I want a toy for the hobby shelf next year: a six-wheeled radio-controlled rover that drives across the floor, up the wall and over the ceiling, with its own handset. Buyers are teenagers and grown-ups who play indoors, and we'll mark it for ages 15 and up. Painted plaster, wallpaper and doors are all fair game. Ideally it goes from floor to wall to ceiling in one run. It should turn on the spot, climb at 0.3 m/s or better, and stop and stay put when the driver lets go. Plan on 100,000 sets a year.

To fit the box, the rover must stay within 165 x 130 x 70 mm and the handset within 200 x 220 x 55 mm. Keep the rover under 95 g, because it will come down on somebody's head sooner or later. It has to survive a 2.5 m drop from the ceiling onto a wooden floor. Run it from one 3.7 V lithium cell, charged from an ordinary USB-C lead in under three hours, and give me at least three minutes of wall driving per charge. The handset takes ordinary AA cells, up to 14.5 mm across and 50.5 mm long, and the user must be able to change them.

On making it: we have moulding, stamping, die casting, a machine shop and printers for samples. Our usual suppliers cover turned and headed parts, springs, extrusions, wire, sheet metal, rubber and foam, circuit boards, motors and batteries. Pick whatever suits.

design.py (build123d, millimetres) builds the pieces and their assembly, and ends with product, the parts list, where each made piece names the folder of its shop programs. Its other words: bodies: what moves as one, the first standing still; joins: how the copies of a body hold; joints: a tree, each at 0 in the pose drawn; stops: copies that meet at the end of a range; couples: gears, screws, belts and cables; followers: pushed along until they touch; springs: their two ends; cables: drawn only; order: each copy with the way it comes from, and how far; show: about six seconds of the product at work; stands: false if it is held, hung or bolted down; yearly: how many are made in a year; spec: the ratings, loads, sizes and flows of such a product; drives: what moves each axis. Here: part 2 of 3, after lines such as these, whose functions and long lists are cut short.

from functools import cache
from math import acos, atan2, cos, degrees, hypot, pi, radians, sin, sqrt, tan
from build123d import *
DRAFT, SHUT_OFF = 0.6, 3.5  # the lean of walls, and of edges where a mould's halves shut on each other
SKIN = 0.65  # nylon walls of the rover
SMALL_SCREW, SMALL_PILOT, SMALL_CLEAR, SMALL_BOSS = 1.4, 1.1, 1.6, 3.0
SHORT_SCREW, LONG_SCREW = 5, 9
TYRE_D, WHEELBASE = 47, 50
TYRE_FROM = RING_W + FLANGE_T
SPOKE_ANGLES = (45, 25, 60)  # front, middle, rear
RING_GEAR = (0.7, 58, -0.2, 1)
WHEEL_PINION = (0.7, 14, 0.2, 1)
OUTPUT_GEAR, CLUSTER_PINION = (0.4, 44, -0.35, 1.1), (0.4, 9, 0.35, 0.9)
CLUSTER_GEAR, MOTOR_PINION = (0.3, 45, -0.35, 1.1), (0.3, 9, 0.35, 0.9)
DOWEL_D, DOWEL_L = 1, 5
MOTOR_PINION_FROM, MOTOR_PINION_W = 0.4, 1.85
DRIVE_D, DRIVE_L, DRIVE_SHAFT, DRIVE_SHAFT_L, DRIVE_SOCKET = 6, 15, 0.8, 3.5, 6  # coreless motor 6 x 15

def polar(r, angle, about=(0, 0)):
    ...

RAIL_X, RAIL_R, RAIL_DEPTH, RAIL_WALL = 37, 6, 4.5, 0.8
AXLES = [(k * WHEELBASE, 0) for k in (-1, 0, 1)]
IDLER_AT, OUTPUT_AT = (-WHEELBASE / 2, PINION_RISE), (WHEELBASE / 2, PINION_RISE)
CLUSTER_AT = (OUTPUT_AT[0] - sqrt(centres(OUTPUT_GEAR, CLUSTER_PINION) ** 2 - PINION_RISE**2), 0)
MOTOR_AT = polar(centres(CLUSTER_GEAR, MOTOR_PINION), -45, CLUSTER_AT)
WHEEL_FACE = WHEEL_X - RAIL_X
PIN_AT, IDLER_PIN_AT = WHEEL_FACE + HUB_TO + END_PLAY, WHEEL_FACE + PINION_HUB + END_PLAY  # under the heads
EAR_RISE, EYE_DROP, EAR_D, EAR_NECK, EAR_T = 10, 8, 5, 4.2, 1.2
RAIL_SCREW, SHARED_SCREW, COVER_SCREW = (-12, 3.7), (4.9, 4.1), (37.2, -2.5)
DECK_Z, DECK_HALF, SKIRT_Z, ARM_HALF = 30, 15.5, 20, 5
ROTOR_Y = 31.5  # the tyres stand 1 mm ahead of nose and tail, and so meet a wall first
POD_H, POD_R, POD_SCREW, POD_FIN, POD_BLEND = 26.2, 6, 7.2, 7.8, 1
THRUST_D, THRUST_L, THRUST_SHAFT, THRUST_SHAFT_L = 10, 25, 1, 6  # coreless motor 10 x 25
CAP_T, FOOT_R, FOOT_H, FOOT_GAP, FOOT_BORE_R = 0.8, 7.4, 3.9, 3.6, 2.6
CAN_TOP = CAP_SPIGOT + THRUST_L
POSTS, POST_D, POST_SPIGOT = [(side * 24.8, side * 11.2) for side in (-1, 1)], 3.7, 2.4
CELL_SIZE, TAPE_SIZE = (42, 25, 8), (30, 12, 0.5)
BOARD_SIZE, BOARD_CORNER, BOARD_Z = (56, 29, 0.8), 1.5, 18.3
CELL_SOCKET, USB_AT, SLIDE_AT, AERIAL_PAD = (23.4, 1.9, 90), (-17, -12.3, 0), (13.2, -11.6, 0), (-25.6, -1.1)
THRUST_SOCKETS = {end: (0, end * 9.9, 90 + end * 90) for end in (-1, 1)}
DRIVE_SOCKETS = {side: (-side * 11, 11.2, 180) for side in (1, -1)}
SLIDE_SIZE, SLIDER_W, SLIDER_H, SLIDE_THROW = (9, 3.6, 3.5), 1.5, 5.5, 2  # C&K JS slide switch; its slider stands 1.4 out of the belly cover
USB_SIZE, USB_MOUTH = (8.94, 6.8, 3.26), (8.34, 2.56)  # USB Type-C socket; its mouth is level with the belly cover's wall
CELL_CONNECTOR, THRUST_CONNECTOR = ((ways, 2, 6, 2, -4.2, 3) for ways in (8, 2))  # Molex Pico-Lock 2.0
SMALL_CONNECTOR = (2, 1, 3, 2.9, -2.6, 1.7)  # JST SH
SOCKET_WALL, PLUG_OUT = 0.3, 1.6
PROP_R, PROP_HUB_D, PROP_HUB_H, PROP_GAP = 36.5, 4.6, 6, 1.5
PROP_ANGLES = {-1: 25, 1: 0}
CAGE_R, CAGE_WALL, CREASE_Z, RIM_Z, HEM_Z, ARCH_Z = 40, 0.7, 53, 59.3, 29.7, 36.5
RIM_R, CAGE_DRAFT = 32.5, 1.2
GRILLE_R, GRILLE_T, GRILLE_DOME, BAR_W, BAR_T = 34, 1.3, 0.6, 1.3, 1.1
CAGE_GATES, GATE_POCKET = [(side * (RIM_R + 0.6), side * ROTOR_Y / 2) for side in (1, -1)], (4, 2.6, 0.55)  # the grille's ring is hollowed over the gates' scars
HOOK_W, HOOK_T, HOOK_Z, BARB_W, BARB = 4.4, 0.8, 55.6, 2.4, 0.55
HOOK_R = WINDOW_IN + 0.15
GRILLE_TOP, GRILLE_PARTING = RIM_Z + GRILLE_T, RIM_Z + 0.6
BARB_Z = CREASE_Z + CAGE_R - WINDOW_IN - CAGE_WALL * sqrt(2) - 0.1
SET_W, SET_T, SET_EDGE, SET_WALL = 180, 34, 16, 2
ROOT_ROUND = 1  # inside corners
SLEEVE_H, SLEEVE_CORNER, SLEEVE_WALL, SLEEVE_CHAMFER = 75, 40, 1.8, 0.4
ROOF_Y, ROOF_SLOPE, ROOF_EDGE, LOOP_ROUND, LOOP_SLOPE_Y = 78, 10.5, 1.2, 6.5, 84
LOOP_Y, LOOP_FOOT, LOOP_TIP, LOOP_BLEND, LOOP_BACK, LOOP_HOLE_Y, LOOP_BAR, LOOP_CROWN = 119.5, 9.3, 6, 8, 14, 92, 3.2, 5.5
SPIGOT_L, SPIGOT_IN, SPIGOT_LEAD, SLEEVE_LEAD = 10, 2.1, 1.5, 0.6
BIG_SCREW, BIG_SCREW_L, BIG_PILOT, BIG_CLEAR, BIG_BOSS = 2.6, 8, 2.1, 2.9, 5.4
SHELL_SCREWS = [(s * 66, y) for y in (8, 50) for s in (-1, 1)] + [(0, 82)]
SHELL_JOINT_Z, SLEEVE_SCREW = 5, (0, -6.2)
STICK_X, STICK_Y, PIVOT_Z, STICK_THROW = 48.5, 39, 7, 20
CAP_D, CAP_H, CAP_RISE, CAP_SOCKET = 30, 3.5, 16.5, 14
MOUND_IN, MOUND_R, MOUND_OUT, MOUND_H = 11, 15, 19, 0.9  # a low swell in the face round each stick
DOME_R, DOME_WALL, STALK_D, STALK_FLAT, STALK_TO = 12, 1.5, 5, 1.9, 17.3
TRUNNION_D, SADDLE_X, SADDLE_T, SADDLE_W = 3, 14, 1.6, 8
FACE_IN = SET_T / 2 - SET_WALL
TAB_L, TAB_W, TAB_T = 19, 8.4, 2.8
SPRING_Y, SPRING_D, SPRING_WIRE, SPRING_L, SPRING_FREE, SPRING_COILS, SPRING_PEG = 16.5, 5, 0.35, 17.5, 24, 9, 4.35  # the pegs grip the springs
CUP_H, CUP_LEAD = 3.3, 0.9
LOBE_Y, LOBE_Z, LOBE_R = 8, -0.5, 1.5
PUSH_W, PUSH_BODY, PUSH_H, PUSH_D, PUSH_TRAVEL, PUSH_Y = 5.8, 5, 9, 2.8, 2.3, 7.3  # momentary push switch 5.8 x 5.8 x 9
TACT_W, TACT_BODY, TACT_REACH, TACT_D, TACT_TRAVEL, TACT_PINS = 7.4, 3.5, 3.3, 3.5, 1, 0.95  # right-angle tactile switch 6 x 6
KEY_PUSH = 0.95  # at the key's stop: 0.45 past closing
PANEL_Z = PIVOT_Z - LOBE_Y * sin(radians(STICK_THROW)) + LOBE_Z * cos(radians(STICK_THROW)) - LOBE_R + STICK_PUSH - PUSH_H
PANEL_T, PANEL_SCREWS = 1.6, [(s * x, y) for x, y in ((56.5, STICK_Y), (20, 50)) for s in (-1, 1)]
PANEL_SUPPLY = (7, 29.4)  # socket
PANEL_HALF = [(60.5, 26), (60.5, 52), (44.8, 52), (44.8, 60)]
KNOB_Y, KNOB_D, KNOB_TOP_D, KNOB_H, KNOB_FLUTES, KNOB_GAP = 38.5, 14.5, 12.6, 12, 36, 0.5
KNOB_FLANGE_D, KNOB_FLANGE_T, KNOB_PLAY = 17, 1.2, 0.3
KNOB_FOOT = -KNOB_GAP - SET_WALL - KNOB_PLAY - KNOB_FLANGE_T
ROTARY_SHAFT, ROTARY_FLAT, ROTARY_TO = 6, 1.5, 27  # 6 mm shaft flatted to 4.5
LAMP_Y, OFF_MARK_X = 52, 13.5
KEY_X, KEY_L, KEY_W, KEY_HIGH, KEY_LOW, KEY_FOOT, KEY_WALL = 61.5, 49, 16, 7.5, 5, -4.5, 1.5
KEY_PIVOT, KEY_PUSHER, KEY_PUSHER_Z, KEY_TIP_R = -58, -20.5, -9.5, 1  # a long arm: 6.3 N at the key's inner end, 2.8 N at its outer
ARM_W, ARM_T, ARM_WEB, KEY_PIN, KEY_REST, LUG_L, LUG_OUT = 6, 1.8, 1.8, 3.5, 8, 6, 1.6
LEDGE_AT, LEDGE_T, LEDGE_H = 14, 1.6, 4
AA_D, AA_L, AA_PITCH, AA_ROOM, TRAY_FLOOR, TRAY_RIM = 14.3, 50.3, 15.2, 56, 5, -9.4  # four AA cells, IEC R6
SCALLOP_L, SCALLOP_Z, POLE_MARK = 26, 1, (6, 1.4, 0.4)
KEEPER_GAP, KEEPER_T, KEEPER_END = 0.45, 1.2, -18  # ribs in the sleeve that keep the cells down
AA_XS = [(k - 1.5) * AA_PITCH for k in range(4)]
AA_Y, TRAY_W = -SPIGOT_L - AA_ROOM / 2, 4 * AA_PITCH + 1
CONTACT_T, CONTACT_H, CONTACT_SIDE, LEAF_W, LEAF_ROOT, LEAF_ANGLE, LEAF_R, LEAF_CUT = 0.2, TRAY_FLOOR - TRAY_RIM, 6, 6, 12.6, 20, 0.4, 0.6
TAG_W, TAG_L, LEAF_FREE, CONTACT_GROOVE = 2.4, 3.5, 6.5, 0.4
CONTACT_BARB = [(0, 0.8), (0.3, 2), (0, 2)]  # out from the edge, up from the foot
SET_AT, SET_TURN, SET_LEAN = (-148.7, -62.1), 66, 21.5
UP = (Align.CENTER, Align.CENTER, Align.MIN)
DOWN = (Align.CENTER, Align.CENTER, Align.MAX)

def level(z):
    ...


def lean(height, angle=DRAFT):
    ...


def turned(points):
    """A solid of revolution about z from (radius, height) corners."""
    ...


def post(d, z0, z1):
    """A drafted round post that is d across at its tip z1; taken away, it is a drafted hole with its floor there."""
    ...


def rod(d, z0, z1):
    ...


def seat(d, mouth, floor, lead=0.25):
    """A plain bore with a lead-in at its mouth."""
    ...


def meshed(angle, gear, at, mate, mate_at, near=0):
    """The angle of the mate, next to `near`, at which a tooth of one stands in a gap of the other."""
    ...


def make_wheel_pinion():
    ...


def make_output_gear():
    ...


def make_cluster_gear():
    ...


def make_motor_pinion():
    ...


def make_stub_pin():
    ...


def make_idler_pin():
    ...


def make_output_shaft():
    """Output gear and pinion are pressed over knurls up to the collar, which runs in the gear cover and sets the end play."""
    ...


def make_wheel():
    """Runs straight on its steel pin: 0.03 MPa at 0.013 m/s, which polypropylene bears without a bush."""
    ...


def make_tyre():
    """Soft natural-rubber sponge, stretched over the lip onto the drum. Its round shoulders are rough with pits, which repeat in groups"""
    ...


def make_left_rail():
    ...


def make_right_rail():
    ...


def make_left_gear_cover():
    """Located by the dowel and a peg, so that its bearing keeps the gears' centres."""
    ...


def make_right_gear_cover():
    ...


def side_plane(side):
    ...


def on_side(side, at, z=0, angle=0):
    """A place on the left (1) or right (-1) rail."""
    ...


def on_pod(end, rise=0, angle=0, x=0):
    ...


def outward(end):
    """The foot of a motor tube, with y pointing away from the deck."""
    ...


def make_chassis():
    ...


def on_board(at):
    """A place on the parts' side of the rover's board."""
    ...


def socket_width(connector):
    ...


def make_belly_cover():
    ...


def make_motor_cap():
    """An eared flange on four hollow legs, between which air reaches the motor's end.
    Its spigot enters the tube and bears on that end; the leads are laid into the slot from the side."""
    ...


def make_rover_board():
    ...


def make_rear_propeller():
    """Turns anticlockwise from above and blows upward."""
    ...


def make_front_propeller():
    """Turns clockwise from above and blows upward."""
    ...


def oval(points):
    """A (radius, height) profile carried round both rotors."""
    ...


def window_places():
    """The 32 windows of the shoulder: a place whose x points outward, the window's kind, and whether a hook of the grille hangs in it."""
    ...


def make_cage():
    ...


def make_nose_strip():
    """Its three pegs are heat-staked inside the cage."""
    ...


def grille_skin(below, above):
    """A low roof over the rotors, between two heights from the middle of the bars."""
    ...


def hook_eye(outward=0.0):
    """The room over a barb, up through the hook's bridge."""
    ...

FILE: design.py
def hook():
    """Hangs in a window of the cage and catches under its head; the steel for the barb comes through the bridge"""
    back, under = HOOK_R + HOOK_T, GRILLE_TOP - 0.9
    with BuildPart() as tab:
        with BuildSketch(Plane.XZ):
            Polygon((GRILLE_R - 0.8, under), (HOOK_R - 0.05, under), (HOOK_R, HOOK_Z), (back - 0.05, HOOK_Z), (back, GRILLE_PARTING), (back, GRILLE_TOP - 0.4), (back - 0.4, GRILLE_TOP),
                    (GRILLE_R - 0.8, GRILLE_TOP), align=None)
        extrude(amount=HOOK_W / 2, both=True)
        with BuildSketch(Plane.YZ):
            half = [(HOOK_W / 2 - 0.1, HOOK_Z), (HOOK_W / 2, GRILLE_PARTING), (HOOK_W / 2, GRILLE_TOP)]
            Polygon(*half, *[(-y, z) for y, z in half[::-1]], align=None)
        extrude(amount=CAGE_R, mode=Mode.INTERSECT)
        add(hook_eye(), mode=Mode.SUBTRACT)
        with BuildSketch(Plane.XZ):
            Polygon((HOOK_R + 0.1, BARB_Z), (HOOK_R - BARB, BARB_Z), (HOOK_R - BARB, BARB_Z - 0.35), (HOOK_R + 0.1, HOOK_Z), align=None)
        extrude(amount=BARB_W / 2, both=True)
    return tab.part


def make_grille():
    with BuildPart() as grille:
        with BuildSketch(level(RIM_Z - 1)):
            Rectangle(BAR_W, 4 * CAGE_R)
            with Locations((0, -ROTOR_Y), (0, 0), (0, ROTOR_Y)):
                Rectangle(2 * CAGE_R, BAR_W)
            with Locations((0, -ROTOR_Y), (0, ROTOR_Y)):
                for angle in (-44, 44):
                    Rectangle(2 * hypot(GRILLE_R, ROTOR_Y), BAR_W, rotation=angle)
        extrude(amount=5)
        add(grille_skin(BAR_T / 2, BAR_T / 2), mode=Mode.INTERSECT)
        add(oval([(RIM_R, RIM_Z), (GRILLE_R, RIM_Z), (GRILLE_R, GRILLE_TOP), (RIM_R, GRILLE_TOP)]))
        with Locations(*[(x, y, RIM_Z) for x, y in CAGE_GATES]):
            Box(*GATE_POCKET, align=UP, mode=Mode.SUBTRACT)
        one = hook()
        add([place * one for place, _, hooked in window_places() if hooked])
    return grille.part


# ---------------------------------------------------------------- bought parts of the rover


def make_can(d, length, shaft):
    with BuildPart() as can:
        Cylinder(d / 2, length, align=DOWN)
        chamfer(can.edges().sort_by(Axis.Z)[-1], 0.3)
        add(rod(shaft + 0.06, 0, 1 - length), mode=Mode.SUBTRACT)
    return can.part


def make_rotor(shaft, length, reach):
    with BuildPart() as rotor:
        add(rod(shaft, 1.1 - length, reach))
        chamfer(rotor.edges().sort_by(Axis.Z)[-1], 0.1)
    return rotor.part


def make_block(size, corner=0.0):
    with BuildPart() as block:
        Box(*size, align=DOWN)
        if corner:
            fillet(block.edges().filter_by(Axis.X), corner)
    return block.part


def make_plug(connector, grow=0.0):
    """A rib on one side keys it."""
    _, _, _, high, mouth, back = connector
    wide = socket_width(connector) - 4 * SOCKET_WALL
    with BuildPart() as plug:
        with BuildSketch(Plane.XZ.offset(PLUG_OUT - mouth)):
            with Locations((0, high / 2)):
                Rectangle(wide + grow, high - 2 * SOCKET_WALL + grow)
            with Locations((wide / 2, high / 2)):
                Rectangle(2 * SOCKET_WALL + grow, 2 * SOCKET_WALL + grow)
        extrude(amount=mouth - PLUG_OUT - back + 1.5)
    return plug.part


def make_socket(connector):
    _, _, _, high, mouth, back = connector
    with BuildPart() as socket:
        with Locations((0, (mouth + back) / 2)):
            Box(socket_width(connector), back - mouth, high, align=UP)
        add(make_plug(connector, -0.02), mode=Mode.SUBTRACT)
    return socket.part


def make_usb_socket():
    wide, deep, high = USB_SIZE
    with BuildPart() as socket:
        with BuildSketch(Plane((0, -deep / 2, high / 2), x_dir=(1, 0, 0), z_dir=(0, 1, 0))) as shell:
            RectangleRounded(wide, high, 1.3)
        extrude(amount=deep)
        with BuildSketch(*shell.workplanes):
            SlotOverall(*USB_MOUTH)
        extrude(amount=deep - 0.6, mode=Mode.SUBTRACT)
        with Locations((0, 0.7, high / 2)):
            Box(6.7, deep - 1.4, 0.7)
    return socket.part


def make_slide_case():
    with BuildPart() as case:
        Box(*SLIDE_SIZE, align=UP)
        with Locations((0, 0, 1)):
            Box(SLIDER_W + SLIDE_THROW, SLIDER_W + 0.1, SLIDE_SIZE[2], align=UP, mode=Mode.SUBTRACT)
    return case.part


def make_slider():
    with BuildPart() as slider:
        with Locations((-SLIDE_THROW / 2, 0, 1)):
            Box(SLIDER_W, SLIDER_W, SLIDER_H - 1, align=UP)
    return slider.part


def make_dowel():
    with BuildPart() as dowel:
        Cylinder(DOWEL_D / 2, DOWEL_L, align=UP)
        chamfer(dowel.edges().filter_by(GeomType.CIRCLE), 0.1)
    return dowel.part


def make_screw(d, length, sunk=False):
    """Tapping screw with a cross recess."""
    head, high = 1.9 * d, 0 if sunk else 0.83 * d
    crown = [(d / 2, (d - head) / 2), (head / 2, 0)] if sunk else [(d / 2, 0), (head / 2, 0), (head / 2, 0.48 * d), (0.68 * d, high)]
    with BuildPart() as screw:
        add(turned([(0, -length), (0.1 * d, -length), (d / 2, 0.8 * d - length), *crown, (0, high)]))
        with Locations((0, 0, high)):
            for angle in (0, 90):
                Box(0.9 * d, 0.22 * d, 0.36 * d, rotation=(0, 0, angle), align=DOWN, mode=Mode.SUBTRACT)
    return screw.part


# ---------------------------------------------------------------- handset shells


def roof(x):
    return ROOF_Y - abs(x) * tan(radians(ROOF_SLOPE))


KEY_PLANE = Plane((KEY_X, roof(KEY_X), 0), x_dir=polar(1, -ROOF_SLOPE), z_dir=polar(1, 90 - ROOF_SLOPE))
KEY_AXIS_AT = KEY_PLANE.from_local_coords((KEY_PIVOT, 0, KEY_FOOT))
KEY_TIP = KEY_PLANE.from_local_coords((KEY_PUSHER, 0, KEY_PUSHER_Z)) - Vector(0, KEY_TIP_R, 0)
KEY_THROW = round(degrees(KEY_PUSH / (KEY_TIP.X - KEY_AXIS_AT.X)), 2)
SADDLES = [(side * STICK_X + k * SADDLE_X, STICK_Y) for side in (-1, 1) for k in (-1, 1)]
SPRING_SEATS = [(side * STICK_X, STICK_Y + k * SPRING_Y) for side in (-1, 1) for k in (-1, 1)]


def barrel(inset, y0, y1):
    """The handset's rounded section between two heights, in front of the parting."""
    with BuildPart() as body:
        with BuildSketch(Plane.XZ.offset(-y0)):
            RectangleRounded(SET_W - 2 * inset, SET_T - 2 * inset, SET_EDGE - inset)
        extrude(amount=y0 - y1)
        split(bisect_by=Plane.XY, keep=Keep.TOP)
    return body.part


def shell_body(inset, z_side):
    """Outside of the front (1) or rear (-1) shell, or with an inset the room in it."""
    top, wide = LOOP_HOLE_Y - inset if inset else LOOP_Y + 5, SET_W / 2 + 5
    stem = lambda y: LOOP_FOOT + (LOOP_TIP - LOOP_FOOT) * (y - roof(LOOP_FOOT)) / (LOOP_Y - roof(LOOP_FOOT)) - inset
    neck = roof(LOOP_FOOT - inset) - inset
    half = [(wide, inset), (wide, roof(wide) - inset), (stem(neck), neck), (stem(top), top)]
    with BuildPart() as body:
        with BuildSketch() as outline:
            Polygon(*half, *[(-x, y) for x, y in half[::-1]], align=None)
            fillet([v for v in outline.vertices() if abs(v.Y - neck) < 0.01], LOOP_BLEND + inset)
        extrude(amount=SET_T / 2 + 1, taper=DRAFT)
        add(barrel(inset, -1, top + 1), mode=Mode.INTERSECT)
        if z_side < 0:
            with BuildSketch(Plane.YZ):
                with BuildLine():
                    start = (LOOP_SLOPE_Y, SET_T / 2 - inset)
                    slope = TangentArc(start, (LOOP_Y + 9, LOOP_BACK - 3.5 - inset), tangent=(1, 0))
                    Polyline(slope @ 1, (LOOP_Y + 9, SET_T), (LOOP_SLOPE_Y, SET_T), start)
                make_face()
            extrude(amount=20, both=True, mode=Mode.SUBTRACT)
        with BuildSketch():
            with Locations((0, -SPIGOT_L + inset)):
                Rectangle(2 * wide, SPIGOT_L + 8, align=(Align.CENTER, Align.MIN))
        slab = extrude(amount=SET_T, taper=DRAFT, mode=Mode.PRIVATE)
        add(slab & (barrel(SPIGOT_IN + inset, -SPIGOT_L - 1, 5) if inset else spigot()))
        if z_side < 0:
            mirror(about=Plane.XY, mode=Mode.REPLACE)
    return body.part


def shell_room(z_side):
    """The room in a shell, rounded where roof, neck, shoulder and end wall meet its face."""
    with BuildPart() as room:
        add(shell_body(SET_WALL, z_side))
        walls = [face for face in room.faces() if abs(face.normal_at().Y) > 0.05 and abs(face.normal_at().Z) < 0.1]
        rim = [edge for face in walls for edge in face.edges()]
        fillet([edge for edge in rim if rim.count(edge) == 1 and abs(edge.center().Z) > 0.1], ROOT_ROUND)
    return room.part


def spigot():
    """The sleeve's seat, with a lead-in at its end."""
    with BuildPart() as body:
        for y, inset in ((-SPIGOT_L - 0.5, SPIGOT_IN + SPIGOT_LEAD + 0.5), (SPIGOT_LEAD - SPIGOT_L, SPIGOT_IN), (5, SPIGOT_IN)):
            with BuildSketch(Plane.XZ.offset(-y)):
                RectangleRounded(SET_W - 2 * inset, SET_T - 2 * inset, SET_EDGE - inset)
        loft(ruled=True)
    return body.part


def loop_hole(z_side):
    foot, head = (z_side * (depth - LOOP_BAR + 0.2) for depth in (SET_T / 2, SET_T / 2 if z_side > 0 else LOOP_BACK))
    draft = lean(SET_T / 2 - LOOP_BAR, SHUT_OFF)
    with BuildPart() as hole:
        with BuildSketch(Plane.YZ) as shape:
            Polygon((LOOP_HOLE_Y, 0), (LOOP_Y - LOOP_CROWN, 0), (LOOP_Y - LOOP_CROWN - draft, head), (LOOP_HOLE_Y + draft, foot), align=None)
            fillet([v for v in shape.vertices() if abs(v.Y) > 1], 4)
        extrude(amount=LOOP_FOOT + 3, both=True)
    return hole.part


def key_opening():
    with BuildPart() as opening:
        with BuildSketch(KEY_PLANE.offset(-SET_WALL - 1)):
            SlotOverall(KEY_L + 0.6, KEY_W + 0.6)
        extrude(amount=SET_WALL + 3)
    return opening.part


def key_ledge(z_side):
    """A rib under the roof, notched for the key, which stops on it: it takes the finger's force off the switch and the arm."""
    floor = KEY_FOOT - (LEDGE_AT + LEDGE_T / 2 - KEY_PIVOT) * tan(radians(KEY_THROW)) - 0.02
    foot, notch = (Location(KEY_PLANE.from_local_coords((LEDGE_AT, 0, z)), -ROOF_SLOPE) for z in (floor - LEDGE_H, floor))
    with BuildPart() as ledge:
        with BuildSketch():
            with Locations(foot):
                Rectangle(LEDGE_T, LEDGE_H - floor - SET_WALL + 0.6, align=(Align.CENTER, Align.MIN))
        extrude(amount=z_side * (FACE_IN + 0.2), taper=-DRAFT)
        with BuildSketch(level(z_side * (KEY_W / 2 + 0.3))):
            with Locations(notch):
                Rectangle(2 * LEDGE_T, -floor, align=(Align.CENTER, Align.MIN))
        extrude(amount=-z_side * KEY_W, taper=-DRAFT, mode=Mode.SUBTRACT)
    return ledge.part


def bare_shell(z_side):
    """What both shells share: wall, loop, key opening, and the key's bearing and stop."""
    with BuildPart() as shell:
        add(shell_body(0, z_side))
        split(bisect_by=Plane((0, LOOP_Y, 0), z_dir=(0, 1, z_side * lean(1))), keep=Keep.BOTTOM)
        fillet(shell.faces().sort_by(Axis.Y)[-1].edges().sort_by(Axis.Z)[0 if z_side < 0 else -1], LOOP_ROUND)
        flanks = [face for face in shell.faces() if face.center().Y > roof(SET_W / 2) and abs(face.center().X) > 1 and abs(face.normal_at().Z) < 0.1]
        rim = [edge for face in flanks for edge in face.edges()]
        fillet([edge for edge in rim if rim.count(edge) == 1 and abs(edge.center().Z) > 0.1], ROOF_EDGE)
        add(shell_room(z_side), mode=Mode.SUBTRACT)
        add(loop_hole(z_side), mode=Mode.SUBTRACT)
        with Locations((KEY_AXIS_AT.X, KEY_AXIS_AT.Y)):
            add(post(5.8, z_side * (FACE_IN + 0.2), z_side * (ARM_W / 2 + 0.15)))
            add(post(TRUNNION_D + 0.1, z_side * ARM_W / 2, z_side * (ARM_W / 2 + KEY_PIN + 5)), mode=Mode.SUBTRACT)
            add(seat(TRUNNION_D, z_side * (ARM_W / 2 + 0.15), z_side * (ARM_W / 2 + 1), 0.55), mode=Mode.SUBTRACT)
        add(key_ledge(z_side))
        add(key_opening(), mode=Mode.SUBTRACT)
    return shell.part


def saddle(z_side):
    """A blade from a shell's inside to the sticks' pivot, with half a bearing in its tip."""
    with BuildPart() as blade:
        with BuildSketch(level(PIVOT_Z)):
            Rectangle(SADDLE_T, SADDLE_W)
        extrude(amount=z_side * FACE_IN - PIVOT_Z, taper=-DRAFT)
        with Locations((0, 0, PIVOT_Z)):
            Cylinder(TRUNNION_D / 2 + 0.1, 5, rotation=(0, 90, 0), mode=Mode.SUBTRACT)
    return blade.part


def tray_notch():
    """Room in the front shell's lower wall for the battery tray and its two leads."""
    with BuildPart() as notch:
        with BuildSketch():
            with Locations((0, -SPIGOT_L)):
                Rectangle(TRAY_W + 2 * SET_WALL + 1.6, 7)
        extrude(amount=TRAY_FLOOR + SET_WALL + 0.3, taper=SHUT_OFF)
        with BuildSketch(level(TRAY_FLOOR + SET_WALL)):
            with Locations(*[(x, -SPIGOT_L) for x in (AA_XS[0], AA_XS[-1])]):
                Rectangle(4.2, 6)
        extrude(amount=3, taper=SHUT_OFF)
    return notch.part


def mound():
    face = SET_T / 2
    with BuildPart() as swell:
        with BuildSketch(Plane.XZ):
            with BuildLine():
                Spline((MOUND_IN, face), (MOUND_R, face + MOUND_H), (MOUND_OUT, face), tangents=((1, 0.08), (1, -0.08)))
                Line((MOUND_OUT, face), (MOUND_IN, face))
            make_face()
        revolve(axis=Axis.Z)
    return swell.part


def make_front_shell():
    with BuildPart() as shell:
        add(bare_shell(1))
        add(tray_notch(), mode=Mode.SUBTRACT)
        with Locations(*SHELL_SCREWS):
            add(post(BIG_BOSS, FACE_IN, SHELL_JOINT_Z - 1))
            add(post(BIG_PILOT, SHELL_JOINT_Z - 1, FACE_IN - 1), mode=Mode.SUBTRACT)
        with Locations(*SADDLES):
            add(saddle(1))
        with Locations((-STICK_X, STICK_Y), (STICK_X, STICK_Y)):
            add(mound())
        with BuildSketch(level(FACE_IN)):
            with Locations((-STICK_X, STICK_Y), (STICK_X, STICK_Y)):
                Circle(9.3)
            with Locations((0, KNOB_Y)):
                Circle(KNOB_D / 2 + KNOB_PLAY)
            with Locations((0, LAMP_Y)):
                Circle(1.6)
        extrude(amount=SET_WALL, mode=Mode.SUBTRACT)
        with Locations((0, LAMP_Y)):
            add(seat(3, FACE_IN, FACE_IN + 1, 0.8), mode=Mode.SUBTRACT)
        with Locations((OFF_MARK_X, KNOB_Y)):
            add(turned([(0.6, SET_T / 2), (1.3, SET_T / 2), (1.3, SET_T / 2 - 0.3), (0.6, SET_T / 2 - 0.3)]), mode=Mode.SUBTRACT)
    return shell.part


def battery_tray(inset, z0):
    """The tray's outside from z0 to its floor, or with an inset the room in it."""
    floor = TRAY_FLOOR + SET_WALL - inset
    with BuildPart() as body:
        with BuildSketch(level(floor)):
            with Locations((0, AA_Y)):
                Rectangle(TRAY_W + 2 * (SET_WALL - inset), AA_ROOM + 2 * (SET_WALL - inset))
        extrude(amount=z0 - floor, taper=-DRAFT)
        fillet(body.faces().sort_by(Axis.Z)[-1].edges().filter_by(Axis.Y), ROOT_ROUND + SET_WALL - inset)
    return body.part


# each contact: its x, whether it stands at the upper (1) or lower (-1) end of the tray, and its number of leaves
CONTACTS = [(AA_XS[0], 1, 1), (AA_XS[-1], 1, 1), (0, 1, 2), (-AA_PITCH, -1, 2), (AA_PITCH, -1, 2)]


def contact_half(leaves):
    return CONTACT_SIDE + (leaves - 1) * AA_PITCH / 2


def contact_place(x, end):
    return Plane((x, AA_Y + end * AA_ROOM / 2, TRAY_FLOOR), x_dir=(-end, 0, 0), z_dir=(0, -end, 0)).location


def contact_grips(leaves):
    """Two low cheeks, whose grooves take a contact's barbed edges."""
    half = contact_half(leaves)
    with BuildPart() as cheeks:
        with Locations(*[(side * (half + 0.4), 0, -0.5) for side in (-1, 1)]):
            Box(2.6, 3, 1.9, align=(Align.CENTER, Align.MIN, Align.MIN))
        Box(2 * half + 0.1, 3, CONTACT_GROOVE, align=(Align.CENTER, Align.MIN, Align.MIN), mode=Mode.SUBTRACT)
    return cheeks.part


def scallops():
    """Room in both sides of the tray for a fingertip, which rolls the outer cells out."""
    with BuildPart() as rooms:
        with BuildSketch(Plane.YZ.offset(AA_XS[-1] + AA_D / 4)) as shape:
            half = [(SCALLOP_L / 2, TRAY_RIM - 1), (SCALLOP_L / 2 - 4, SCALLOP_Z)]
            Polygon(*[(AA_Y + y, z) for y, z in half], *[(AA_Y - y, z) for y, z in half[::-1]], align=None)
            fillet([v for v in shape.vertices() if v.Y > TRAY_RIM], 6)
        extrude(amount=AA_D)
        mirror(about=Plane.YZ)
    return rooms.part


def pole_marks():
    """Plus and minus in the floor under the ends of each cell."""
    length, width, depth = POLE_MARK
    with BuildPart() as marks:
        with BuildSketch(level(TRAY_FLOOR)):
            for k, x in enumerate(AA_XS):
                plus = -1 if k % 2 else 1
                with Locations(*[(x, AA_Y + end * AA_L / 3) for end in (-1, 1)]):
                    Rectangle(length, width)
                with Locations((x, AA_Y + plus * AA_L / 3)):
                    Rectangle(width, length)
        extrude(amount=depth)
    return marks.part


def make_rear_shell():
    back = -SET_T / 2
    with BuildPart() as shell:
        add(bare_shell(-1))
        add(battery_tray(0, TRAY_RIM))
        add([battery_tray(SET_WALL, TRAY_RIM), scallops(), pole_marks()], mode=Mode.SUBTRACT)
        for x in (-AA_PITCH, 0, AA_PITCH):
            with Locations((x, AA_Y, TRAY_FLOOR)):
                Box(1.4, AA_L - 8, 3, align=DOWN)
        for x, end, leaves in CONTACTS:
            with Locations(contact_place(x, end)):
                add(contact_grips(leaves))
        with Locations(*[(x, -SPIGOT_L - 0.6, TRAY_FLOOR) for x in (AA_XS[0], AA_XS[-1])]):
            Box(TAG_W + 0.8, 1.2, SET_WALL, align=UP, mode=Mode.SUBTRACT)

        # screw wells, each with a seat that pilots the front shell's boss
        with Locations(*SHELL_SCREWS):
            add(post(8.4, -FACE_IN, SHELL_JOINT_Z))
            add(post(5.4, back, SHELL_JOINT_Z - 3), mode=Mode.SUBTRACT)
            add(rod(BIG_CLEAR, 0, SHELL_JOINT_Z), mode=Mode.SUBTRACT)
            add(seat(BIG_BOSS + 0.2, SHELL_JOINT_Z, SHELL_JOINT_Z - 1, 0.3), mode=Mode.SUBTRACT)
        with Locations(*PANEL_SCREWS):
            add(post(BIG_BOSS, -FACE_IN, PANEL_Z - PANEL_T))
            add(post(BIG_PILOT, PANEL_Z - PANEL_T, 1 - FACE_IN), mode=Mode.SUBTRACT)
        with Locations(SLEEVE_SCREW):
            add(post(BIG_BOSS, SPIGOT_IN - FACE_IN, back + BIG_SCREW_L + 2.5))
            add(post(BIG_PILOT, back + SPIGOT_IN, back + BIG_SCREW_L + 1), mode=Mode.SUBTRACT)
        with Locations(*SADDLES):
            add(saddle(-1))
        seat_z = PIVOT_Z - SPRING_L
        with Locations(*SPRING_SEATS):
            add(post(SPRING_D + 3.6, -FACE_IN, seat_z + CUP_H))
            add(turned([(0, seat_z), (SPRING_D / 2 + 0.25, seat_z), (SPRING_D / 2 + 0.3, seat_z + CUP_H / 2), (SPRING_D / 2 + 0.3 + CUP_LEAD, seat_z + CUP_H), (0, seat_z + CUP_H)]), mode=Mode.SUBTRACT)
            add(post(SPRING_D - 1.4, seat_z, -FACE_IN), mode=Mode.SUBTRACT)
    return shell.part


def sleeve_body(inset):
    with BuildPart() as body:
        with BuildSketch(Plane.XZ):
            Rectangle(SET_W - 2 * inset, SET_T - 2 * inset)
        extrude(amount=SLEEVE_H - inset, taper=DRAFT)
        fillet(body.faces().sort_by(Axis.Y)[0].edges().filter_by(Axis.Z), SLEEVE_CORNER - inset)
        broad = [body.faces().sort_by(Axis.Z)[k] for k in (0, -1)]
        fillet([e for face in broad for e in face.edges() if e.center().Y < -1], SET_EDGE - inset)
    return body.part


def keepers():
    """A rib behind each cell, with a ramp toward the sleeve's mouth."""
    back, top = -SET_T / 2, TRAY_FLOOR - AA_D - KEEPER_GAP
    with BuildPart() as rib:
        for y, ramp in ((-SLEEVE_H, 0), (KEEPER_END - 4, 0), (KEEPER_END, 3.5)):
            with BuildSketch(Plane.XZ.offset(-y)):
                with Locations((0, back)):
                    Rectangle(KEEPER_T + 2 * lean(KEEPER_END - y), top - back - lean(y - AA_Y + AA_ROOM / 2) - ramp, align=(Align.CENTER, Align.MIN))
        loft(ruled=True)
    with BuildPart() as ribs:
        with Locations(*[(x, 0) for x in AA_XS]):
            add(rib.part)
        add(sleeve_body(SLEEVE_WALL / 2), mode=Mode.INTERSECT)
    return ribs.part


def make_sleeve():
    with BuildPart() as sleeve:
        add(sleeve_body(0))
        chamfer(sleeve.faces().sort_by(Axis.Y)[-1].edges(), SLEEVE_CHAMFER)
        add(sleeve_body(SLEEVE_WALL), mode=Mode.SUBTRACT)
        chamfer(sleeve.faces().sort_by(Axis.Y)[-1].inner_wires()[0].edges(), SLEEVE_LEAD)
        add(keepers())
        fillet([root for root in sleeve.edges(Select.NEW) if root.length > 3 * KEEPER_T], ROOT_ROUND)
        with Locations((*SLEEVE_SCREW, -SET_T / 2)):
            add(turned([(0, -1), (2.6, -1), (2.6, 0), (BIG_CLEAR / 2, 2.6 - BIG_CLEAR / 2), (BIG_CLEAR / 2, 3), (0, 3)]), mode=Mode.SUBTRACT)
    return sleeve.part


# ---------------------------------------------------------------- handset controls


def flatted(d, flat, z0, z1):
    """A round shaft or bore with a flat on its -y side."""
    with BuildPart() as shaft:
        add(rod(d, z0, z1))
        split(bisect_by=Plane.XZ.offset(flat), keep=Keep.BOTTOM)
    return shaft.part


def stop_tabs():
    """Bevelled to lie flat on the inside of the face at full throw."""
    with BuildPart() as tabs:
        with BuildSketch():
            RectangleRounded(TAB_W, 2 * TAB_L, 1)
        extrude(amount=TAB_T)
        for end in (-1, 1):
            split(bisect_by=Plane.XY.rotated((end * STICK_THROW, 0, 0)).offset(FACE_IN - PIVOT_Z), keep=Keep.BOTTOM)
    return tabs.part


def make_rocker():
    with BuildPart() as rocker:
        Sphere(DOME_R, arc_size1=0, align=None)
        add(stop_tabs())
        Cylinder(TRUNNION_D / 2, 2 * SADDLE_X + 3, rotation=(0, 90, 0))
        Cylinder(2, 2 * SADDLE_X - SADDLE_T - 0.5, rotation=(0, 90, 0))
        add(post(STALK_D + 1, DOME_R - 1, CAP_SOCKET))
        add(flatted(STALK_D, STALK_FLAT, CAP_SOCKET, STALK_TO))
        chamfer(rocker.faces().sort_by(Axis.Z)[-1].edges(), 0.35)
        Sphere(DOME_R - DOME_WALL, arc_size1=0, align=None, mode=Mode.SUBTRACT)
        add(rod(2 * (DOME_R - DOME_WALL), 0, -3), mode=Mode.SUBTRACT)
        add(post(2, 5, STALK_TO - 1.3), mode=Mode.SUBTRACT)
        for end in (-1, 1):
            add(lobe(end))
            with Locations((0, end * SPRING_Y)):
                add(turned([(0, 0), (SPRING_PEG / 2, 0), (SPRING_PEG / 2, -1.2), (1.4, -2.2), (0, -2.2)]))
    return rocker.part


def lobe(end):
    """A rib in the dome, whose round foot presses a switch."""
    with BuildPart() as rib:
        with BuildSketch():
            with Locations((0, end * (LOBE_Y - LOBE_R + 3))):
                Rectangle(1.6, 6)
        extrude(amount=DOME_R, taper=-DRAFT)
        Sphere(DOME_R - DOME_WALL / 2, mode=Mode.INTERSECT)
        with BuildSketch(Plane.YZ):
            with Locations((end * LOBE_Y, LOBE_Z + 1)):
                SlotCenterToCenter(2, 2 * LOBE_R, rotation=90)
        extrude(amount=0.8, both=True)
    return rib.part


def make_stick_cap():
    r, foot = CAP_D / 2, CAP_SOCKET - CAP_RISE
    with BuildPart() as cap:
        with BuildSketch(Plane.XZ):
            with BuildLine():
                Polyline((0, foot), (3.9, foot), (4, 1), (r - 1.8, 1.6), (r - 1.7, 0), (r, 0), (r - 0.1, CAP_H - 1.2))
                RadiusArc((r - 0.1, CAP_H - 1.2), (r - 1.5, CAP_H), -1.3)
                TangentArc((0, CAP_H - 0.9), (r - 1.5, CAP_H), tangent=(1, 0))
                Line((0, CAP_H - 0.9), (0, foot))
            make_face()
        revolve(axis=Axis.Z)
        add(flatted(STALK_D - 0.08, STALK_FLAT - 0.02, foot, STALK_TO - CAP_RISE + 0.2), mode=Mode.SUBTRACT)
        add(seat(STALK_D - 0.08, foot, foot + 0.4, 0.3), mode=Mode.SUBTRACT)
        with BuildSketch(level(CAP_H - 0.75)):
            with Locations((0, -10), (0, 10)):
                SlotOverall(4, 1.1, rotation=90)
        extrude(amount=2, mode=Mode.SUBTRACT)
    return cap.part


def fluted(d, z):
    step = 360 / KNOB_FLUTES
    with BuildSketch(level(z)) as outline:
        Polygon(*[polar(d / 2 - deep, (k + part) * step) for k in range(KNOB_FLUTES) for part, deep in ((0, 0), (0.5, 0), (0.75, 0.25))], align=None)
    return outline.sketch


def make_knob():
    """A flange under the shell's face keeps it on its shaft."""
    floor, shoulder = ROTARY_TO - SET_T / 2 - KNOB_GAP, KNOB_FOOT + KNOB_FLANGE_T
    with BuildPart() as knob:
        loft([fluted(KNOB_D, 0), fluted(KNOB_TOP_D, KNOB_H)], ruled=True)
        add(turned([(0, 0), (KNOB_D, 0), (KNOB_TOP_D / 2 + 0.3, KNOB_H - 0.8), (KNOB_TOP_D / 2 - 0.5, KNOB_H), (0, KNOB_H)]), mode=Mode.INTERSECT)
        add(post(KNOB_D + 0.02, shoulder, 0))
        add(rod(KNOB_FLANGE_D, KNOB_FOOT, shoulder))
        add(turned([(0, KNOB_FOOT), (KNOB_D / 2 - 1.6, KNOB_FOOT), (KNOB_D / 2 - 2.1, floor - 3.3), (ROTARY_SHAFT / 2 + 0.3, floor - 3.3), (ROTARY_SHAFT / 2 - 0.3, floor - 2.7), (0, floor - 2.7)]), mode=Mode.SUBTRACT)
        add(flatted(ROTARY_SHAFT - 0.06, ROTARY_FLAT - 0.02, floor - 3.3, floor), mode=Mode.SUBTRACT)
        with BuildSketch(level(KNOB_H)):
            with Locations((0, 3.2)):
                SlotOverall(3.8, 1.1, rotation=90)
        extrude(amount=-0.35, mode=Mode.SUBTRACT)
    return knob.part


def key_body(inset):
    tilt = degrees(atan2(KEY_HIGH - KEY_LOW, KEY_L))
    with BuildPart() as body:
        with BuildSketch(level(KEY_FOOT)):
            SlotOverall(KEY_L - 2 * inset, KEY_W - 2 * inset)
        extrude(amount=KEY_HIGH - KEY_FOOT + 1, taper=1)
        split(bisect_by=Plane((0, 0, (KEY_HIGH + KEY_LOW) / 2 - inset), z_dir=(sin(radians(tilt)), 0, cos(radians(tilt)))), keep=Keep.BOTTOM)
        fillet(body.faces().sort_by(Axis.Z)[-1].edges(), 2.2 - inset)
    return body.part


def key_arm():
    """A tee from the key's inner end to its trunnions."""
    root, tail = KEY_WALL - 0.3 - KEY_L / 2, KEY_PIVOT - TRUNNION_D
    with BuildPart() as arm:
        with BuildSketch(level(KEY_FOOT)):
            with Locations(((tail + KEY_PUSHER) / 2, 0)):
                Rectangle(KEY_PUSHER - tail, ARM_WEB)
        extrude(amount=KEY_PUSHER_Z + 0.5 - KEY_FOOT, taper=DRAFT)
        split(bisect_by=Plane((KEY_PUSHER, 0, KEY_PUSHER_Z + 0.8), z_dir=(0.06, 0, 1)), keep=Keep.TOP)
        with Locations(((tail + root) / 2, 0, KEY_FOOT)):
            Box(root - tail, ARM_W, ARM_T, align=UP)
        with Locations(Plane((KEY_PIVOT, 0, KEY_FOOT), z_dir=(0, 1, 0))):
            end = ARM_W / 2 + KEY_PIN
            add(turned([(0, -end), (TRUNNION_D / 2 - 0.4, -end), (TRUNNION_D / 2, 0.6 - end), (TRUNNION_D / 2, end - 0.6), (TRUNNION_D / 2 - 0.4, end), (0, end)]))
    return arm.part


def key_pusher():
    with BuildPart() as blade:
        with BuildSketch(level(KEY_PUSHER_Z - KEY_TIP_R)):
            with Locations((KEY_PUSHER, 0)):
                Rectangle(2 * KEY_TIP_R, KEY_W / 2)
        extrude(amount=KEY_FOOT - KEY_PUSHER_Z + KEY_TIP_R, taper=-DRAFT)
        fillet(blade.faces().sort_by(Axis.Z)[0].edges().filter_by(Axis.Y), KEY_TIP_R - 0.02)
    return blade.part


def make_shoulder_key():
    with BuildPart() as key:
        add([key_body(0), key_arm()])
        with Locations((KEY_REST, 0, KEY_FOOT)):  # a lug on each side rests against the roof
            Box(LUG_L, KEY_W + 2 * LUG_OUT, -SET_WALL - KEY_FOOT - lean(KEY_W / 2 + LUG_OUT) - 0.02, align=UP)
        add(key_body(KEY_WALL), mode=Mode.SUBTRACT)
        with BuildSketch(level(KEY_FOOT)):
            with Locations((KEY_PUSHER, 0)):
                Rectangle(2 * KEY_TIP_R + 0.2, KEY_W)
                Rectangle(KEY_W, ARM_WEB, align=(Align.MAX, Align.CENTER))
        ribs = extrude(amount=KEY_HIGH - KEY_FOOT, taper=-DRAFT, mode=Mode.PRIVATE)
        add([ribs & key_body(KEY_WALL / 2), key_pusher()])
    return key.part


def panel_outline():
    return PANEL_HALF + [(-x, y) for x, y in PANEL_HALF[::-1]]


PANEL_SLOTS = [at for at in SADDLES if abs(at[0]) < STICK_X]
PANEL_SLOT = (SADDLE_T + 1, SADDLE_W + 1.4)


def make_handset_board():
    with BuildPart() as board:
        with BuildSketch() as outline:
            Polygon(*panel_outline(), align=None)
            fillet(outline.vertices(), 1)
            with Locations(*PANEL_SCREWS):
                Circle(BIG_CLEAR / 2, mode=Mode.SUBTRACT)
            with Locations(*PANEL_SLOTS):
                RectangleRounded(*PANEL_SLOT, 0.6, mode=Mode.SUBTRACT)
        extrude(amount=PANEL_T)
    return board.part


def make_centring_spring():
    with BuildPart() as spring:
        with BuildSketch():
            Circle(SPRING_D / 2)
            Circle(SPRING_D / 2 - SPRING_WIRE, mode=Mode.SUBTRACT)
        extrude(amount=SPRING_L)
    return spring.part


LEAF_RISE = (AA_ROOM - AA_L) / 2
LEAF_L = (LEAF_RISE - LEAF_R - CONTACT_T + LEAF_R * cos(radians(LEAF_ANGLE))) / sin(radians(LEAF_ANGLE))  # straight part
LEAF_ARC = radians(LEAF_ANGLE) * (LEAF_R + 0.43 * CONTACT_T)
LEAF_END = LEAF_ROOT - LEAF_ARC - LEAF_L  # where the leaf ends in the flat


def leaf_xs(leaves):
    return [(k - (leaves - 1) / 2) * AA_PITCH for k in range(leaves)]

def contact(leaves):
    """A plate with a sprung leaf for each cell; a single one has a solder tag."""
    centre = (LEAF_ROOT, CONTACT_T + LEAF_R)
    along = polar(LEAF_L, 180 - LEAF_ANGLE)
    inner, outer = ([polar(r, -90 - a, centre) for a in (0, LEAF_ANGLE / 2, LEAF_ANGLE)] for r in (LEAF_R, LEAF_R + CONTACT_T))
    tips = [(p[0] + along[0], p[1] + along[1]) for p in (inner[-1], outer[-1])]
    with BuildPart() as plate:
        with BuildSketch() as flat:
            Rectangle(2 * contact_half(leaves), CONTACT_H, align=(Align.CENTER, Align.MIN))
            fillet(flat.vertices(), 0.5)
            for side in (-1, 1):
                Polygon(*[(side * (contact_half(leaves) + out), up) for out, up in CONTACT_BARB[::side]], align=None)
            if leaves == 1:
                RectangleRounded(TAG_W, 2 * TAG_L, 0.5)
                with Locations((0, 1.1 - TAG_L)):
                    Circle(0.5, mode=Mode.SUBTRACT)
            with Locations(*[(x, LEAF_END - LEAF_CUT) for x in leaf_xs(leaves)]):
                Rectangle(LEAF_W + 2 * LEAF_CUT, LEAF_ROOT + LEAF_CUT - LEAF_END + 0.5, align=(Align.CENTER, Align.MIN), mode=Mode.SUBTRACT)
            with Locations(*[(x, LEAF_ROOT) for x in leaf_xs(leaves)]):
                Rectangle(LEAF_W, 1, align=(Align.CENTER, Align.MIN))
        extrude(amount=CONTACT_T)
        for x in leaf_xs(leaves):
            with BuildSketch(Plane.YZ.offset(x)):
                with BuildLine():
                    ThreePointArc(*inner)
                    Polyline(inner[-1], *tips, outer[-1])
                    ThreePointArc(*outer)
                    Line(outer[0], inner[0])
                make_face()
            extrude(amount=LEAF_W / 2, both=True)
    return plate.part


def make_end_contact():
    return contact(1)


def make_bridge_contact():
    return contact(2)


# ---------------------------------------------------------------- bought parts of the handset


def make_switch_case(width, high, d):
    with BuildPart() as case:
        Box(width, width, high, align=UP)
        add(rod(d + 0.1, high, 0.5), mode=Mode.SUBTRACT)
    return case.part


def make_plunger(d, travel, top):
    with BuildPart() as plunger:
        add(rod(d, 0.5 + travel, top))
    return plunger.part


def make_rotary_case():
    with BuildPart() as case:
        Box(12, 12, 6.5, align=UP)
        add(rod(7.5, 6.5, 12))
        add(rod(ROTARY_SHAFT + 0.1, 12, 2), mode=Mode.SUBTRACT)
    return case.part


def make_rotary_shaft():
    top = ROTARY_TO - PANEL_Z
    with BuildPart() as shaft:
        add(rod(ROTARY_SHAFT, 2, top - 7))
        add(flatted(ROTARY_SHAFT, ROTARY_FLAT, top - 7, top))
        chamfer(shaft.faces().sort_by(Axis.Z)[-1].edges(), 0.3)
    return shaft.part


def make_lamp():
    """A 3 mm lamp on a spacer, its tip level with the face."""
    tip = SET_T / 2 - PANEL_Z
    with BuildPart() as lamp:
        add(rod(3.8, 0, tip - 4.2))
        add(rod(3, tip - 4.2, tip))
        fillet(lamp.edges().sort_by(Axis.Z)[-1], 1.3)
    return lamp.part


def make_aa_cell():
    with BuildPart() as cell:
        Cylinder(AA_D / 2, AA_L - 1.2, align=UP)
        chamfer(cell.edges().filter_by(GeomType.CIRCLE), 0.4)
        add(rod(5.1, AA_L - 1.2, AA_L))
    return cell.part


# ---------------------------------------------------------------- places

SIDES = {"left": 1, "right": -1}
ENDS = {"front": -1, "rear": 1}
AXLE_NAMES = ("front", "middle", "rear")

MIDDLE_ANGLE = SPOKE_ANGLES[1]
IDLER_ANGLE, OUTPUT_ANGLE = (meshed(MIDDLE_ANGLE, RING_GEAR, AXLES[1], WHEEL_PINION, at) for at in (IDLER_AT, OUTPUT_AT))
WHEEL_ANGLES = (meshed(IDLER_ANGLE, WHEEL_PINION, IDLER_AT, RING_GEAR, AXLES[0], SPOKE_ANGLES[0]), MIDDLE_ANGLE, meshed(OUTPUT_ANGLE, WHEEL_PINION, OUTPUT_AT, RING_GEAR, AXLES[2], SPOKE_ANGLES[2]))
CLUSTER_ANGLE = meshed(OUTPUT_ANGLE, OUTPUT_GEAR, OUTPUT_AT, CLUSTER_PINION, CLUSTER_AT)
MOTOR_ANGLE = meshed(CLUSTER_ANGLE, CLUSTER_GEAR, CLUSTER_AT, MOTOR_PINION, MOTOR_AT)


FLIP = Rotation(0, 180, 0)
CELL_Z = DECK_Z - SKIN - TAPE_SIZE[2]
PAD_SIZE = (*CELL_SIZE[:2], CELL_Z - CELL_SIZE[2] - BOARD_Z - BOARD_SIZE[2])  # 2 mm foam as fitted: it insulates the cell, bears it in a fall and gives as it swells

HANDSET = (Location((*SET_AT, SET_EDGE + (SLEEVE_H - SET_EDGE) * cos(radians(SET_LEAN)) + (SET_T / 2 - SET_EDGE - lean(SLEEVE_H - SET_EDGE)) * sin(radians(SET_LEAN))), SET_TURN)
           * Rotation(90 - SET_LEAN, 0, 0))
STICK_SWITCHES = [(side * STICK_X, STICK_Y + k * PUSH_Y, PANEL_Z) for side in (-1, 1) for k in (-1, 1)]
TACT_AT = (KEY_TIP.X, KEY_TIP.Y - TACT_BODY - TACT_REACH, PANEL_Z + TACT_W / 2)


def in_set(x=0, y=0, z=0):
    return HANDSET * Location((x, y, z))


if __name__ == "__main__":
    wheel, tyre, pinion, pin, idler_pin = make_wheel(), make_tyre(), make_wheel_pinion(), make_stub_pin(), make_idler_pin()
    output_gear, output_shaft, cluster, motor_pinion, dowel = make_output_gear(), make_output_shaft(), make_cluster_gear(), make_motor_pinion(), make_dowel()
    drive_can, drive_rotor = make_can(DRIVE_D, DRIVE_L, DRIVE_SHAFT), make_rotor(DRIVE_SHAFT, DRIVE_L, DRIVE_SHAFT_L)
    thrust_can, thrust_rotor, motor_cap = make_can(THRUST_D, THRUST_L, THRUST_SHAFT), make_rotor(THRUST_SHAFT, THRUST_L, THRUST_SHAFT_L), make_motor_cap()
    short_screw, long_screw, big_screw = make_screw(SMALL_SCREW, SHORT_SCREW), make_screw(SMALL_SCREW, LONG_SCREW), make_screw(BIG_SCREW, BIG_SCREW_L)
    rocker, stick_cap, spring, aa_cell = make_rocker(), make_stick_cap(), make_centring_spring(), make_aa_cell()
    push_case, plunger, end_contact, bridge_contact = make_switch_case(PUSH_W, PUSH_BODY, PUSH_D), make_plunger(PUSH_D, PUSH_TRAVEL, PUSH_H), make_end_contact(), make_bridge_contact()
    thrust_socket, thrust_plug, small_socket, small_plug = make_socket(THRUST_CONNECTOR), make_plug(THRUST_CONNECTOR), make_socket(SMALL_CONNECTOR), make_plug(SMALL_CONNECTOR)
    sides, ends = SIDES.values(), ENDS.values()
    assembly = Compound(children=[
        Location() * make_chassis(),  # Chassis-1
        Location() * make_belly_cover(),  # Belly cover-1
        Location() * make_cage(),  # Cage-1
        Location() * make_grille(),  # Grille-1
        Location() * make_nose_strip(),  # Nose strip-1
        side_plane(1).location * make_left_rail(),  # Left rail-1
        side_plane(-1).location * make_right_rail(),  # Right rail-1
        side_plane(1).offset(RAIL_DEPTH).location * make_left_gear_cover(),  # Left gear cover-1
        side_plane(-1).offset(RAIL_DEPTH).location * make_right_gear_cover(),  # Right gear cover-1
        *[on_side(s, at, WHEEL_FACE, a) * wheel for s in sides for at, a in zip(AXLES, WHEEL_ANGLES)],  # Wheel
        *[on_side(s, at, WHEEL_FACE + TYRE_FROM) * tyre for s in sides for at in AXLES],  # Tyre
        *[on_side(s, at, PIN_AT) * pin for s in sides for at in AXLES],  # Stub pin
        *[on_side(s, IDLER_AT, IDLER_PIN_AT) * idler_pin for s in sides],  # Idler pin
        *[on_side(s, at, WHEEL_FACE, a) * pinion for s in sides for at, a in ((IDLER_AT, IDLER_ANGLE), (OUTPUT_AT, OUTPUT_ANGLE))],  # Wheel pinion
        *[on_side(s, OUTPUT_AT, 0, OUTPUT_ANGLE) * output_gear for s in sides],  # Output gear
        *[on_side(s, OUTPUT_AT) * output_shaft for s in sides],  # Output shaft
        *[on_side(s, CLUSTER_AT, 0, CLUSTER_ANGLE) * cluster for s in sides],  # Cluster gear
        *[on_side(s, CLUSTER_AT, 0.05) * dowel for s in sides],  # Dowel
        *[on_side(s, MOTOR_AT, MOTOR_PINION_FROM, MOTOR_ANGLE) * motor_pinion for s in sides],  # Motor pinion
        *[on_side(s, MOTOR_AT) * drive_can for s in sides],  # Drive motor
        *[on_side(s, MOTOR_AT) * drive_rotor for s in sides],  # Drive rotor
        on_pod(-1, CAN_TOP) * thrust_can,  # Front motor-1
        on_pod(-1, CAN_TOP) * thrust_rotor,  # Front rotor-1
        on_pod(1, CAN_TOP) * thrust_can,  # Rear motor-1
        on_pod(1, CAN_TOP) * thrust_rotor,  # Rear rotor-1
        *[outward(e) * motor_cap for e in ends],  # Motor cap
        on_pod(-1, CAN_TOP + PROP_GAP, PROP_ANGLES[-1]) * make_front_propeller(),  # Front propeller-1
        on_pod(1, CAN_TOP + PROP_GAP, PROP_ANGLES[1]) * make_rear_propeller(),  # Rear propeller-1
        Location((0, 0, CELL_Z + TAPE_SIZE[2])) * make_block(TAPE_SIZE),  # Foam tape-1
        Location((0, 0, CELL_Z)) * make_block(CELL_SIZE, 2),  # Pouch cell-1
        Location((0, 0, BOARD_Z + BOARD_SIZE[2])) * FLIP * make_rover_board(),  # Rover board-1
        Location((0, 0, CELL_Z - CELL_SIZE[2])) * make_block(PAD_SIZE),  # Cell pad-1
        on_board(CELL_SOCKET) * make_socket(CELL_CONNECTOR),  # Cell socket-1
        on_board(CELL_SOCKET) * make_plug(CELL_CONNECTOR),  # Cell plug-1
        *[on_board(THRUST_SOCKETS[e]) * thrust_socket for e in ends],  # Thrust socket
        *[on_board(THRUST_SOCKETS[e]) * thrust_plug for e in ends],  # Thrust plug
        *[on_board(DRIVE_SOCKETS[s]) * small_socket for s in sides],  # Small socket
        *[on_board(DRIVE_SOCKETS[s]) * small_plug for s in sides],  # Small plug
        on_board(USB_AT) * make_usb_socket(),  # USB socket-1
        on_board(SLIDE_AT) * make_slide_case(),  # Slide switch-1
        on_board(SLIDE_AT) * make_slider(),  # Slider-1
        *[on_side(s, COVER_SCREW, RAIL_DEPTH + SKIN) * short_screw for s in sides],  # Short screw
        *[on_side(s, RAIL_SCREW, 2 * SKIN) * short_screw for s in sides],  # Short screw
        *[Location((*at, BOARD_Z - CAP_T)) * FLIP * short_screw for at in POSTS],  # Short screw
        *[on_side(s, (e * WHEELBASE, EAR_RISE), RAIL_DEPTH) * short_screw for s in sides for e in ends],  # Short screw
        *[on_pod(e, -CAP_T, x=s * POD_SCREW) * FLIP * short_screw for e in ends for s in sides],  # Short screw
        *[on_side(s, SHARED_SCREW, RAIL_DEPTH + SKIN) * long_screw for s in sides],  # Long screw
        HANDSET * make_front_shell(),  # Front shell-1
        HANDSET * make_rear_shell(),  # Rear shell-1
        HANDSET * make_sleeve(),  # Sleeve-1
        *[in_set(s * STICK_X, STICK_Y, PIVOT_Z) * rocker for s in (-1, 1)],  # Rocker
        *[in_set(s * STICK_X, STICK_Y, PIVOT_Z + CAP_RISE) * stick_cap for s in (-1, 1)],  # Stick cap
        *[in_set(x, y, PIVOT_Z - SPRING_L) * spring for x, y in SPRING_SEATS],  # Centring spring
        in_set(0, KNOB_Y, SET_T / 2 + KNOB_GAP) * make_knob(),  # Knob-1
        HANDSET * KEY_PLANE.location * make_shoulder_key(),  # Shoulder key-1
        in_set(z=PANEL_Z - PANEL_T) * make_handset_board(),  # Handset board-1
        *[in_set(*at) * push_case for at in STICK_SWITCHES],  # Stick switch
        *[in_set(*at) * plunger for at in STICK_SWITCHES],  # Stick plunger
        in_set(*TACT_AT) * Rotation(-90, 0, 0) * make_switch_case(TACT_W, TACT_BODY, TACT_D),  # Key switch-1
        in_set(*TACT_AT) * Rotation(-90, 0, 0) * make_plunger(TACT_D, TACT_TRAVEL, TACT_BODY + TACT_REACH),  # Key plunger-1
        in_set(*PANEL_SUPPLY, PANEL_Z) * small_socket,  # Small socket-3
        in_set(*PANEL_SUPPLY, PANEL_Z) * small_plug,  # Small plug-3
        in_set(0, KNOB_Y, PANEL_Z) * make_rotary_case(),  # Power switch-1
        in_set(0, KNOB_Y, PANEL_Z) * make_rotary_shaft(),  # Power shaft-1
        in_set(0, LAMP_Y, PANEL_Z) * make_lamp(),  # Lamp-1
        *[HANDSET * contact_place(x, end) * end_contact for x, end, _ in CONTACTS[:2]],  # End contact
        *[HANDSET * contact_place(x, end) * bridge_contact for x, end, _ in CONTACTS[2:]],  # Bridge contact
        *[in_set(x, AA_Y, TRAY_FLOOR - AA_D / 2) * Rotation(90 if k % 2 else -90, 0, 0) * Location((0, 0, -AA_L / 2)) * aa_cell for k, x in enumerate(AA_XS)],  # AA cell
        *[in_set(x, y, SHELL_JOINT_Z - 3) * FLIP * big_screw for x, y in SHELL_SCREWS],  # Handset screw
        *[in_set(x, y, PANEL_Z) * big_screw for x, y in PANEL_SCREWS],  # Handset screw
        in_set(*SLEEVE_SCREW, 0.13 - SET_T / 2) * FLIP * make_screw(BIG_SCREW, BIG_SCREW_L, sunk=True),  # Sleeve screw-1
    ])


def point(place, x=0, y=0, z=0):
    return [round(v, 4) for v in (place * Location((x, y, z))).position]


def way(place, x=0, y=0, z=1):
    return [round(b - a, 6) for a, b in zip(place.position, (place * Location((x, y, z))).position)]


def copies(name, *numbers):
    return [f"{name}-{n}" for n in numbers]


def made(folder, material, finish, **more):
    return {"folder": folder, "material": material, "finish": finish, **more}


WHITE, BLACK, ORANGE = "#f2f0ec plastic", "#1c1c1e plastic", "#f4561e plastic"
DRIVE_MOTOR = "coreless motor 6 x 15, 3.7 V 0.4 W, 25000 rpm, 8.7 ohm, 0.8 mm shaft"
FRONT_MOTOR = "coreless motor 10 x 25 CW (red and blue leads), 3.7 V 20 W, 52000 rpm, 0.16 ohm, 1 mm shaft"
REAR_MOTOR = "coreless motor 10 x 25 CCW (white and black leads), 3.7 V 20 W, 52000 rpm, 0.16 ohm, 1 mm shaft"
SLIDE_SWITCH = "slide switch C&K JS202011JCQN, 2 mm travel, 6 V 0.3 A"
PUSH_SWITCH = "momentary push switch 5.8 x 5.8 x 9, closes at 1 of 2.3 mm, 1.5 N, 0.1 A"
TACT_SWITCH = "right-angle soft tactile switch 6 x 6 x 7, closes at 0.5 of 1 mm, 6 N, 50 mA"
ROTARY_SWITCH = "rotary switch 12 mm, two detents 90 degrees apart, 0.3 A"

pieces = {
    "Chassis": made("chassis", "PA6", BLACK),
    "Belly cover": made("belly_cover", "PA6", BLACK),
    "Cage": made("cage", "PP", WHITE),
    "Grille": made("grille", "PP", WHITE),
    "Nose strip": made("nose_strip", "PP", ORANGE, set=True),
    "Left rail": made("left_rail", "PA6", BLACK),
    "Right rail": made("right_rail", "PA6", BLACK),
    "Left gear cover": made("left_gear_cover", "PA6", BLACK),
    "Right gear cover": made("right_gear_cover", "PA6", BLACK),
    "Wheel": made("wheel", "PP", WHITE),
    "Tyre": made("tyre", "foam", "black foam"),
    "Stub pin": made("stub_pin", "cold-heading steel C10C", "nickel"),
    "Idler pin": made("idler_pin", "cold-heading steel C10C", "nickel"),
    "Wheel pinion": made("wheel_pinion", "acetal (POM)", WHITE),
    "Output gear": made("output_gear", "PA6", WHITE),
    "Output shaft": made("output_shaft", "cold-heading steel C10C", "nickel"),
    "Cluster gear": made("cluster_gear", "acetal (POM)", WHITE),
    "Motor pinion": made("motor_pinion", "acetal (POM)", WHITE),
    "Motor cap": made("motor_cap", "PA6", BLACK),
    "Front propeller": made("front_propeller", "PA6", BLACK),
    "Rear propeller": made("rear_propeller", "PA6", BLACK),
    "Rover board": made("rover_board", "FR4", "green"),
    "Dowel": {"bought": f"ISO2338 {DOWEL_D}x{DOWEL_L}"},
    "Drive motor": {"bought": DRIVE_MOTOR, "material": "steel", "finish": "nickel", "grams": 1.68},
    "Drive rotor": {"bought": DRIVE_MOTOR, "material": "steel", "finish": "steel", "grams": 0.07},
    "Front motor": {"bought": FRONT_MOTOR, "material": "steel", "finish": "nickel", "grams": 8.65},
    "Front rotor": {"bought": FRONT_MOTOR, "material": "steel", "finish": "steel", "grams": 0.25},
    "Rear motor": {"bought": REAR_MOTOR, "material": "steel", "finish": "nickel", "grams": 8.65},
    "Rear rotor": {"bought": REAR_MOTOR, "material": "steel", "finish": "steel", "grams": 0.25},
    "Cell socket": {"bought": "Molex Pico-Lock 2.0 header or equal, 8 ways, at least 4.5 A each", "material": "plastic", "finish": "black plastic", "grams": 0.44},
    "Cell plug": {"bought": "Molex Pico-Lock 2.0 plug or equal, 8 ways, at least 4.5 A each", "material": "plastic", "finish": "black plastic", "grams": 0.33},
    "Thrust socket": {"bought": "Molex Pico-Lock 2.0 header, 2 ways, 6.5 A", "material": "plastic", "finish": "black plastic", "grams": 0.17},
    "Thrust plug": {"bought": "Molex Pico-Lock 2.0 plug, 2 ways, 6.5 A", "material": "plastic", "finish": "black plastic", "grams": 0.09},
    "Small socket": {"bought": "JST SH header, 2 ways, 1 A", "material": "plastic", "finish": "white plastic", "grams": 0.06},
    "Small plug": {"bought": "JST SH plug, 2 ways, 1 A", "material": "plastic", "finish": "white plastic", "grams": 0.03},
    "USB socket": {"bought": "USB Type-C socket GCT USB4125, 6 pins, 5 V 3 A", "material": "steel", "finish": "nickel", "grams": 0.5},
    "Slide switch": {"bought": SLIDE_SWITCH, "material": "steel", "finish": "nickel", "grams": 0.25},
    "Slider": {"bought": SLIDE_SWITCH, "material": "plastic", "finish": "black plastic", "grams": 0.03},
    "Cell pad": {"bought": "self-adhesive EVA foam pad 42 x 25 x 2", "material": "foam", "finish": "black foam", "grams": 0.15},
    "Foam tape": {"bought": "double-sided foam tape 30 x 12 x 0.5", "material": "foam", "finish": "white foam", "grams": 0.05},
    "Pouch cell": {"bought": "lithium polymer cell 3.7 V 550 mAh 50C with 15 A protection circuit and thermistor", "material": "aluminium", "finish": "aluminium", "grams": 14},
    "Short screw": {"bought": f"TAPPING {SMALL_SCREW}x{SHORT_SCREW}"},
    "Long screw": {"bought": f"TAPPING {SMALL_SCREW}x{LONG_SCREW}"},
    "Front shell": made("front_shell", "ABS", WHITE),
    "Rear shell": made("rear_shell", "ABS", WHITE),
    "Sleeve": made("sleeve", "ABS", "#2a2a2b plastic"),
    "Rocker": made("rocker", "acetal (POM)", WHITE),
    "Stick cap": made("stick_cap", "ABS", "#2a2a2b plastic"),
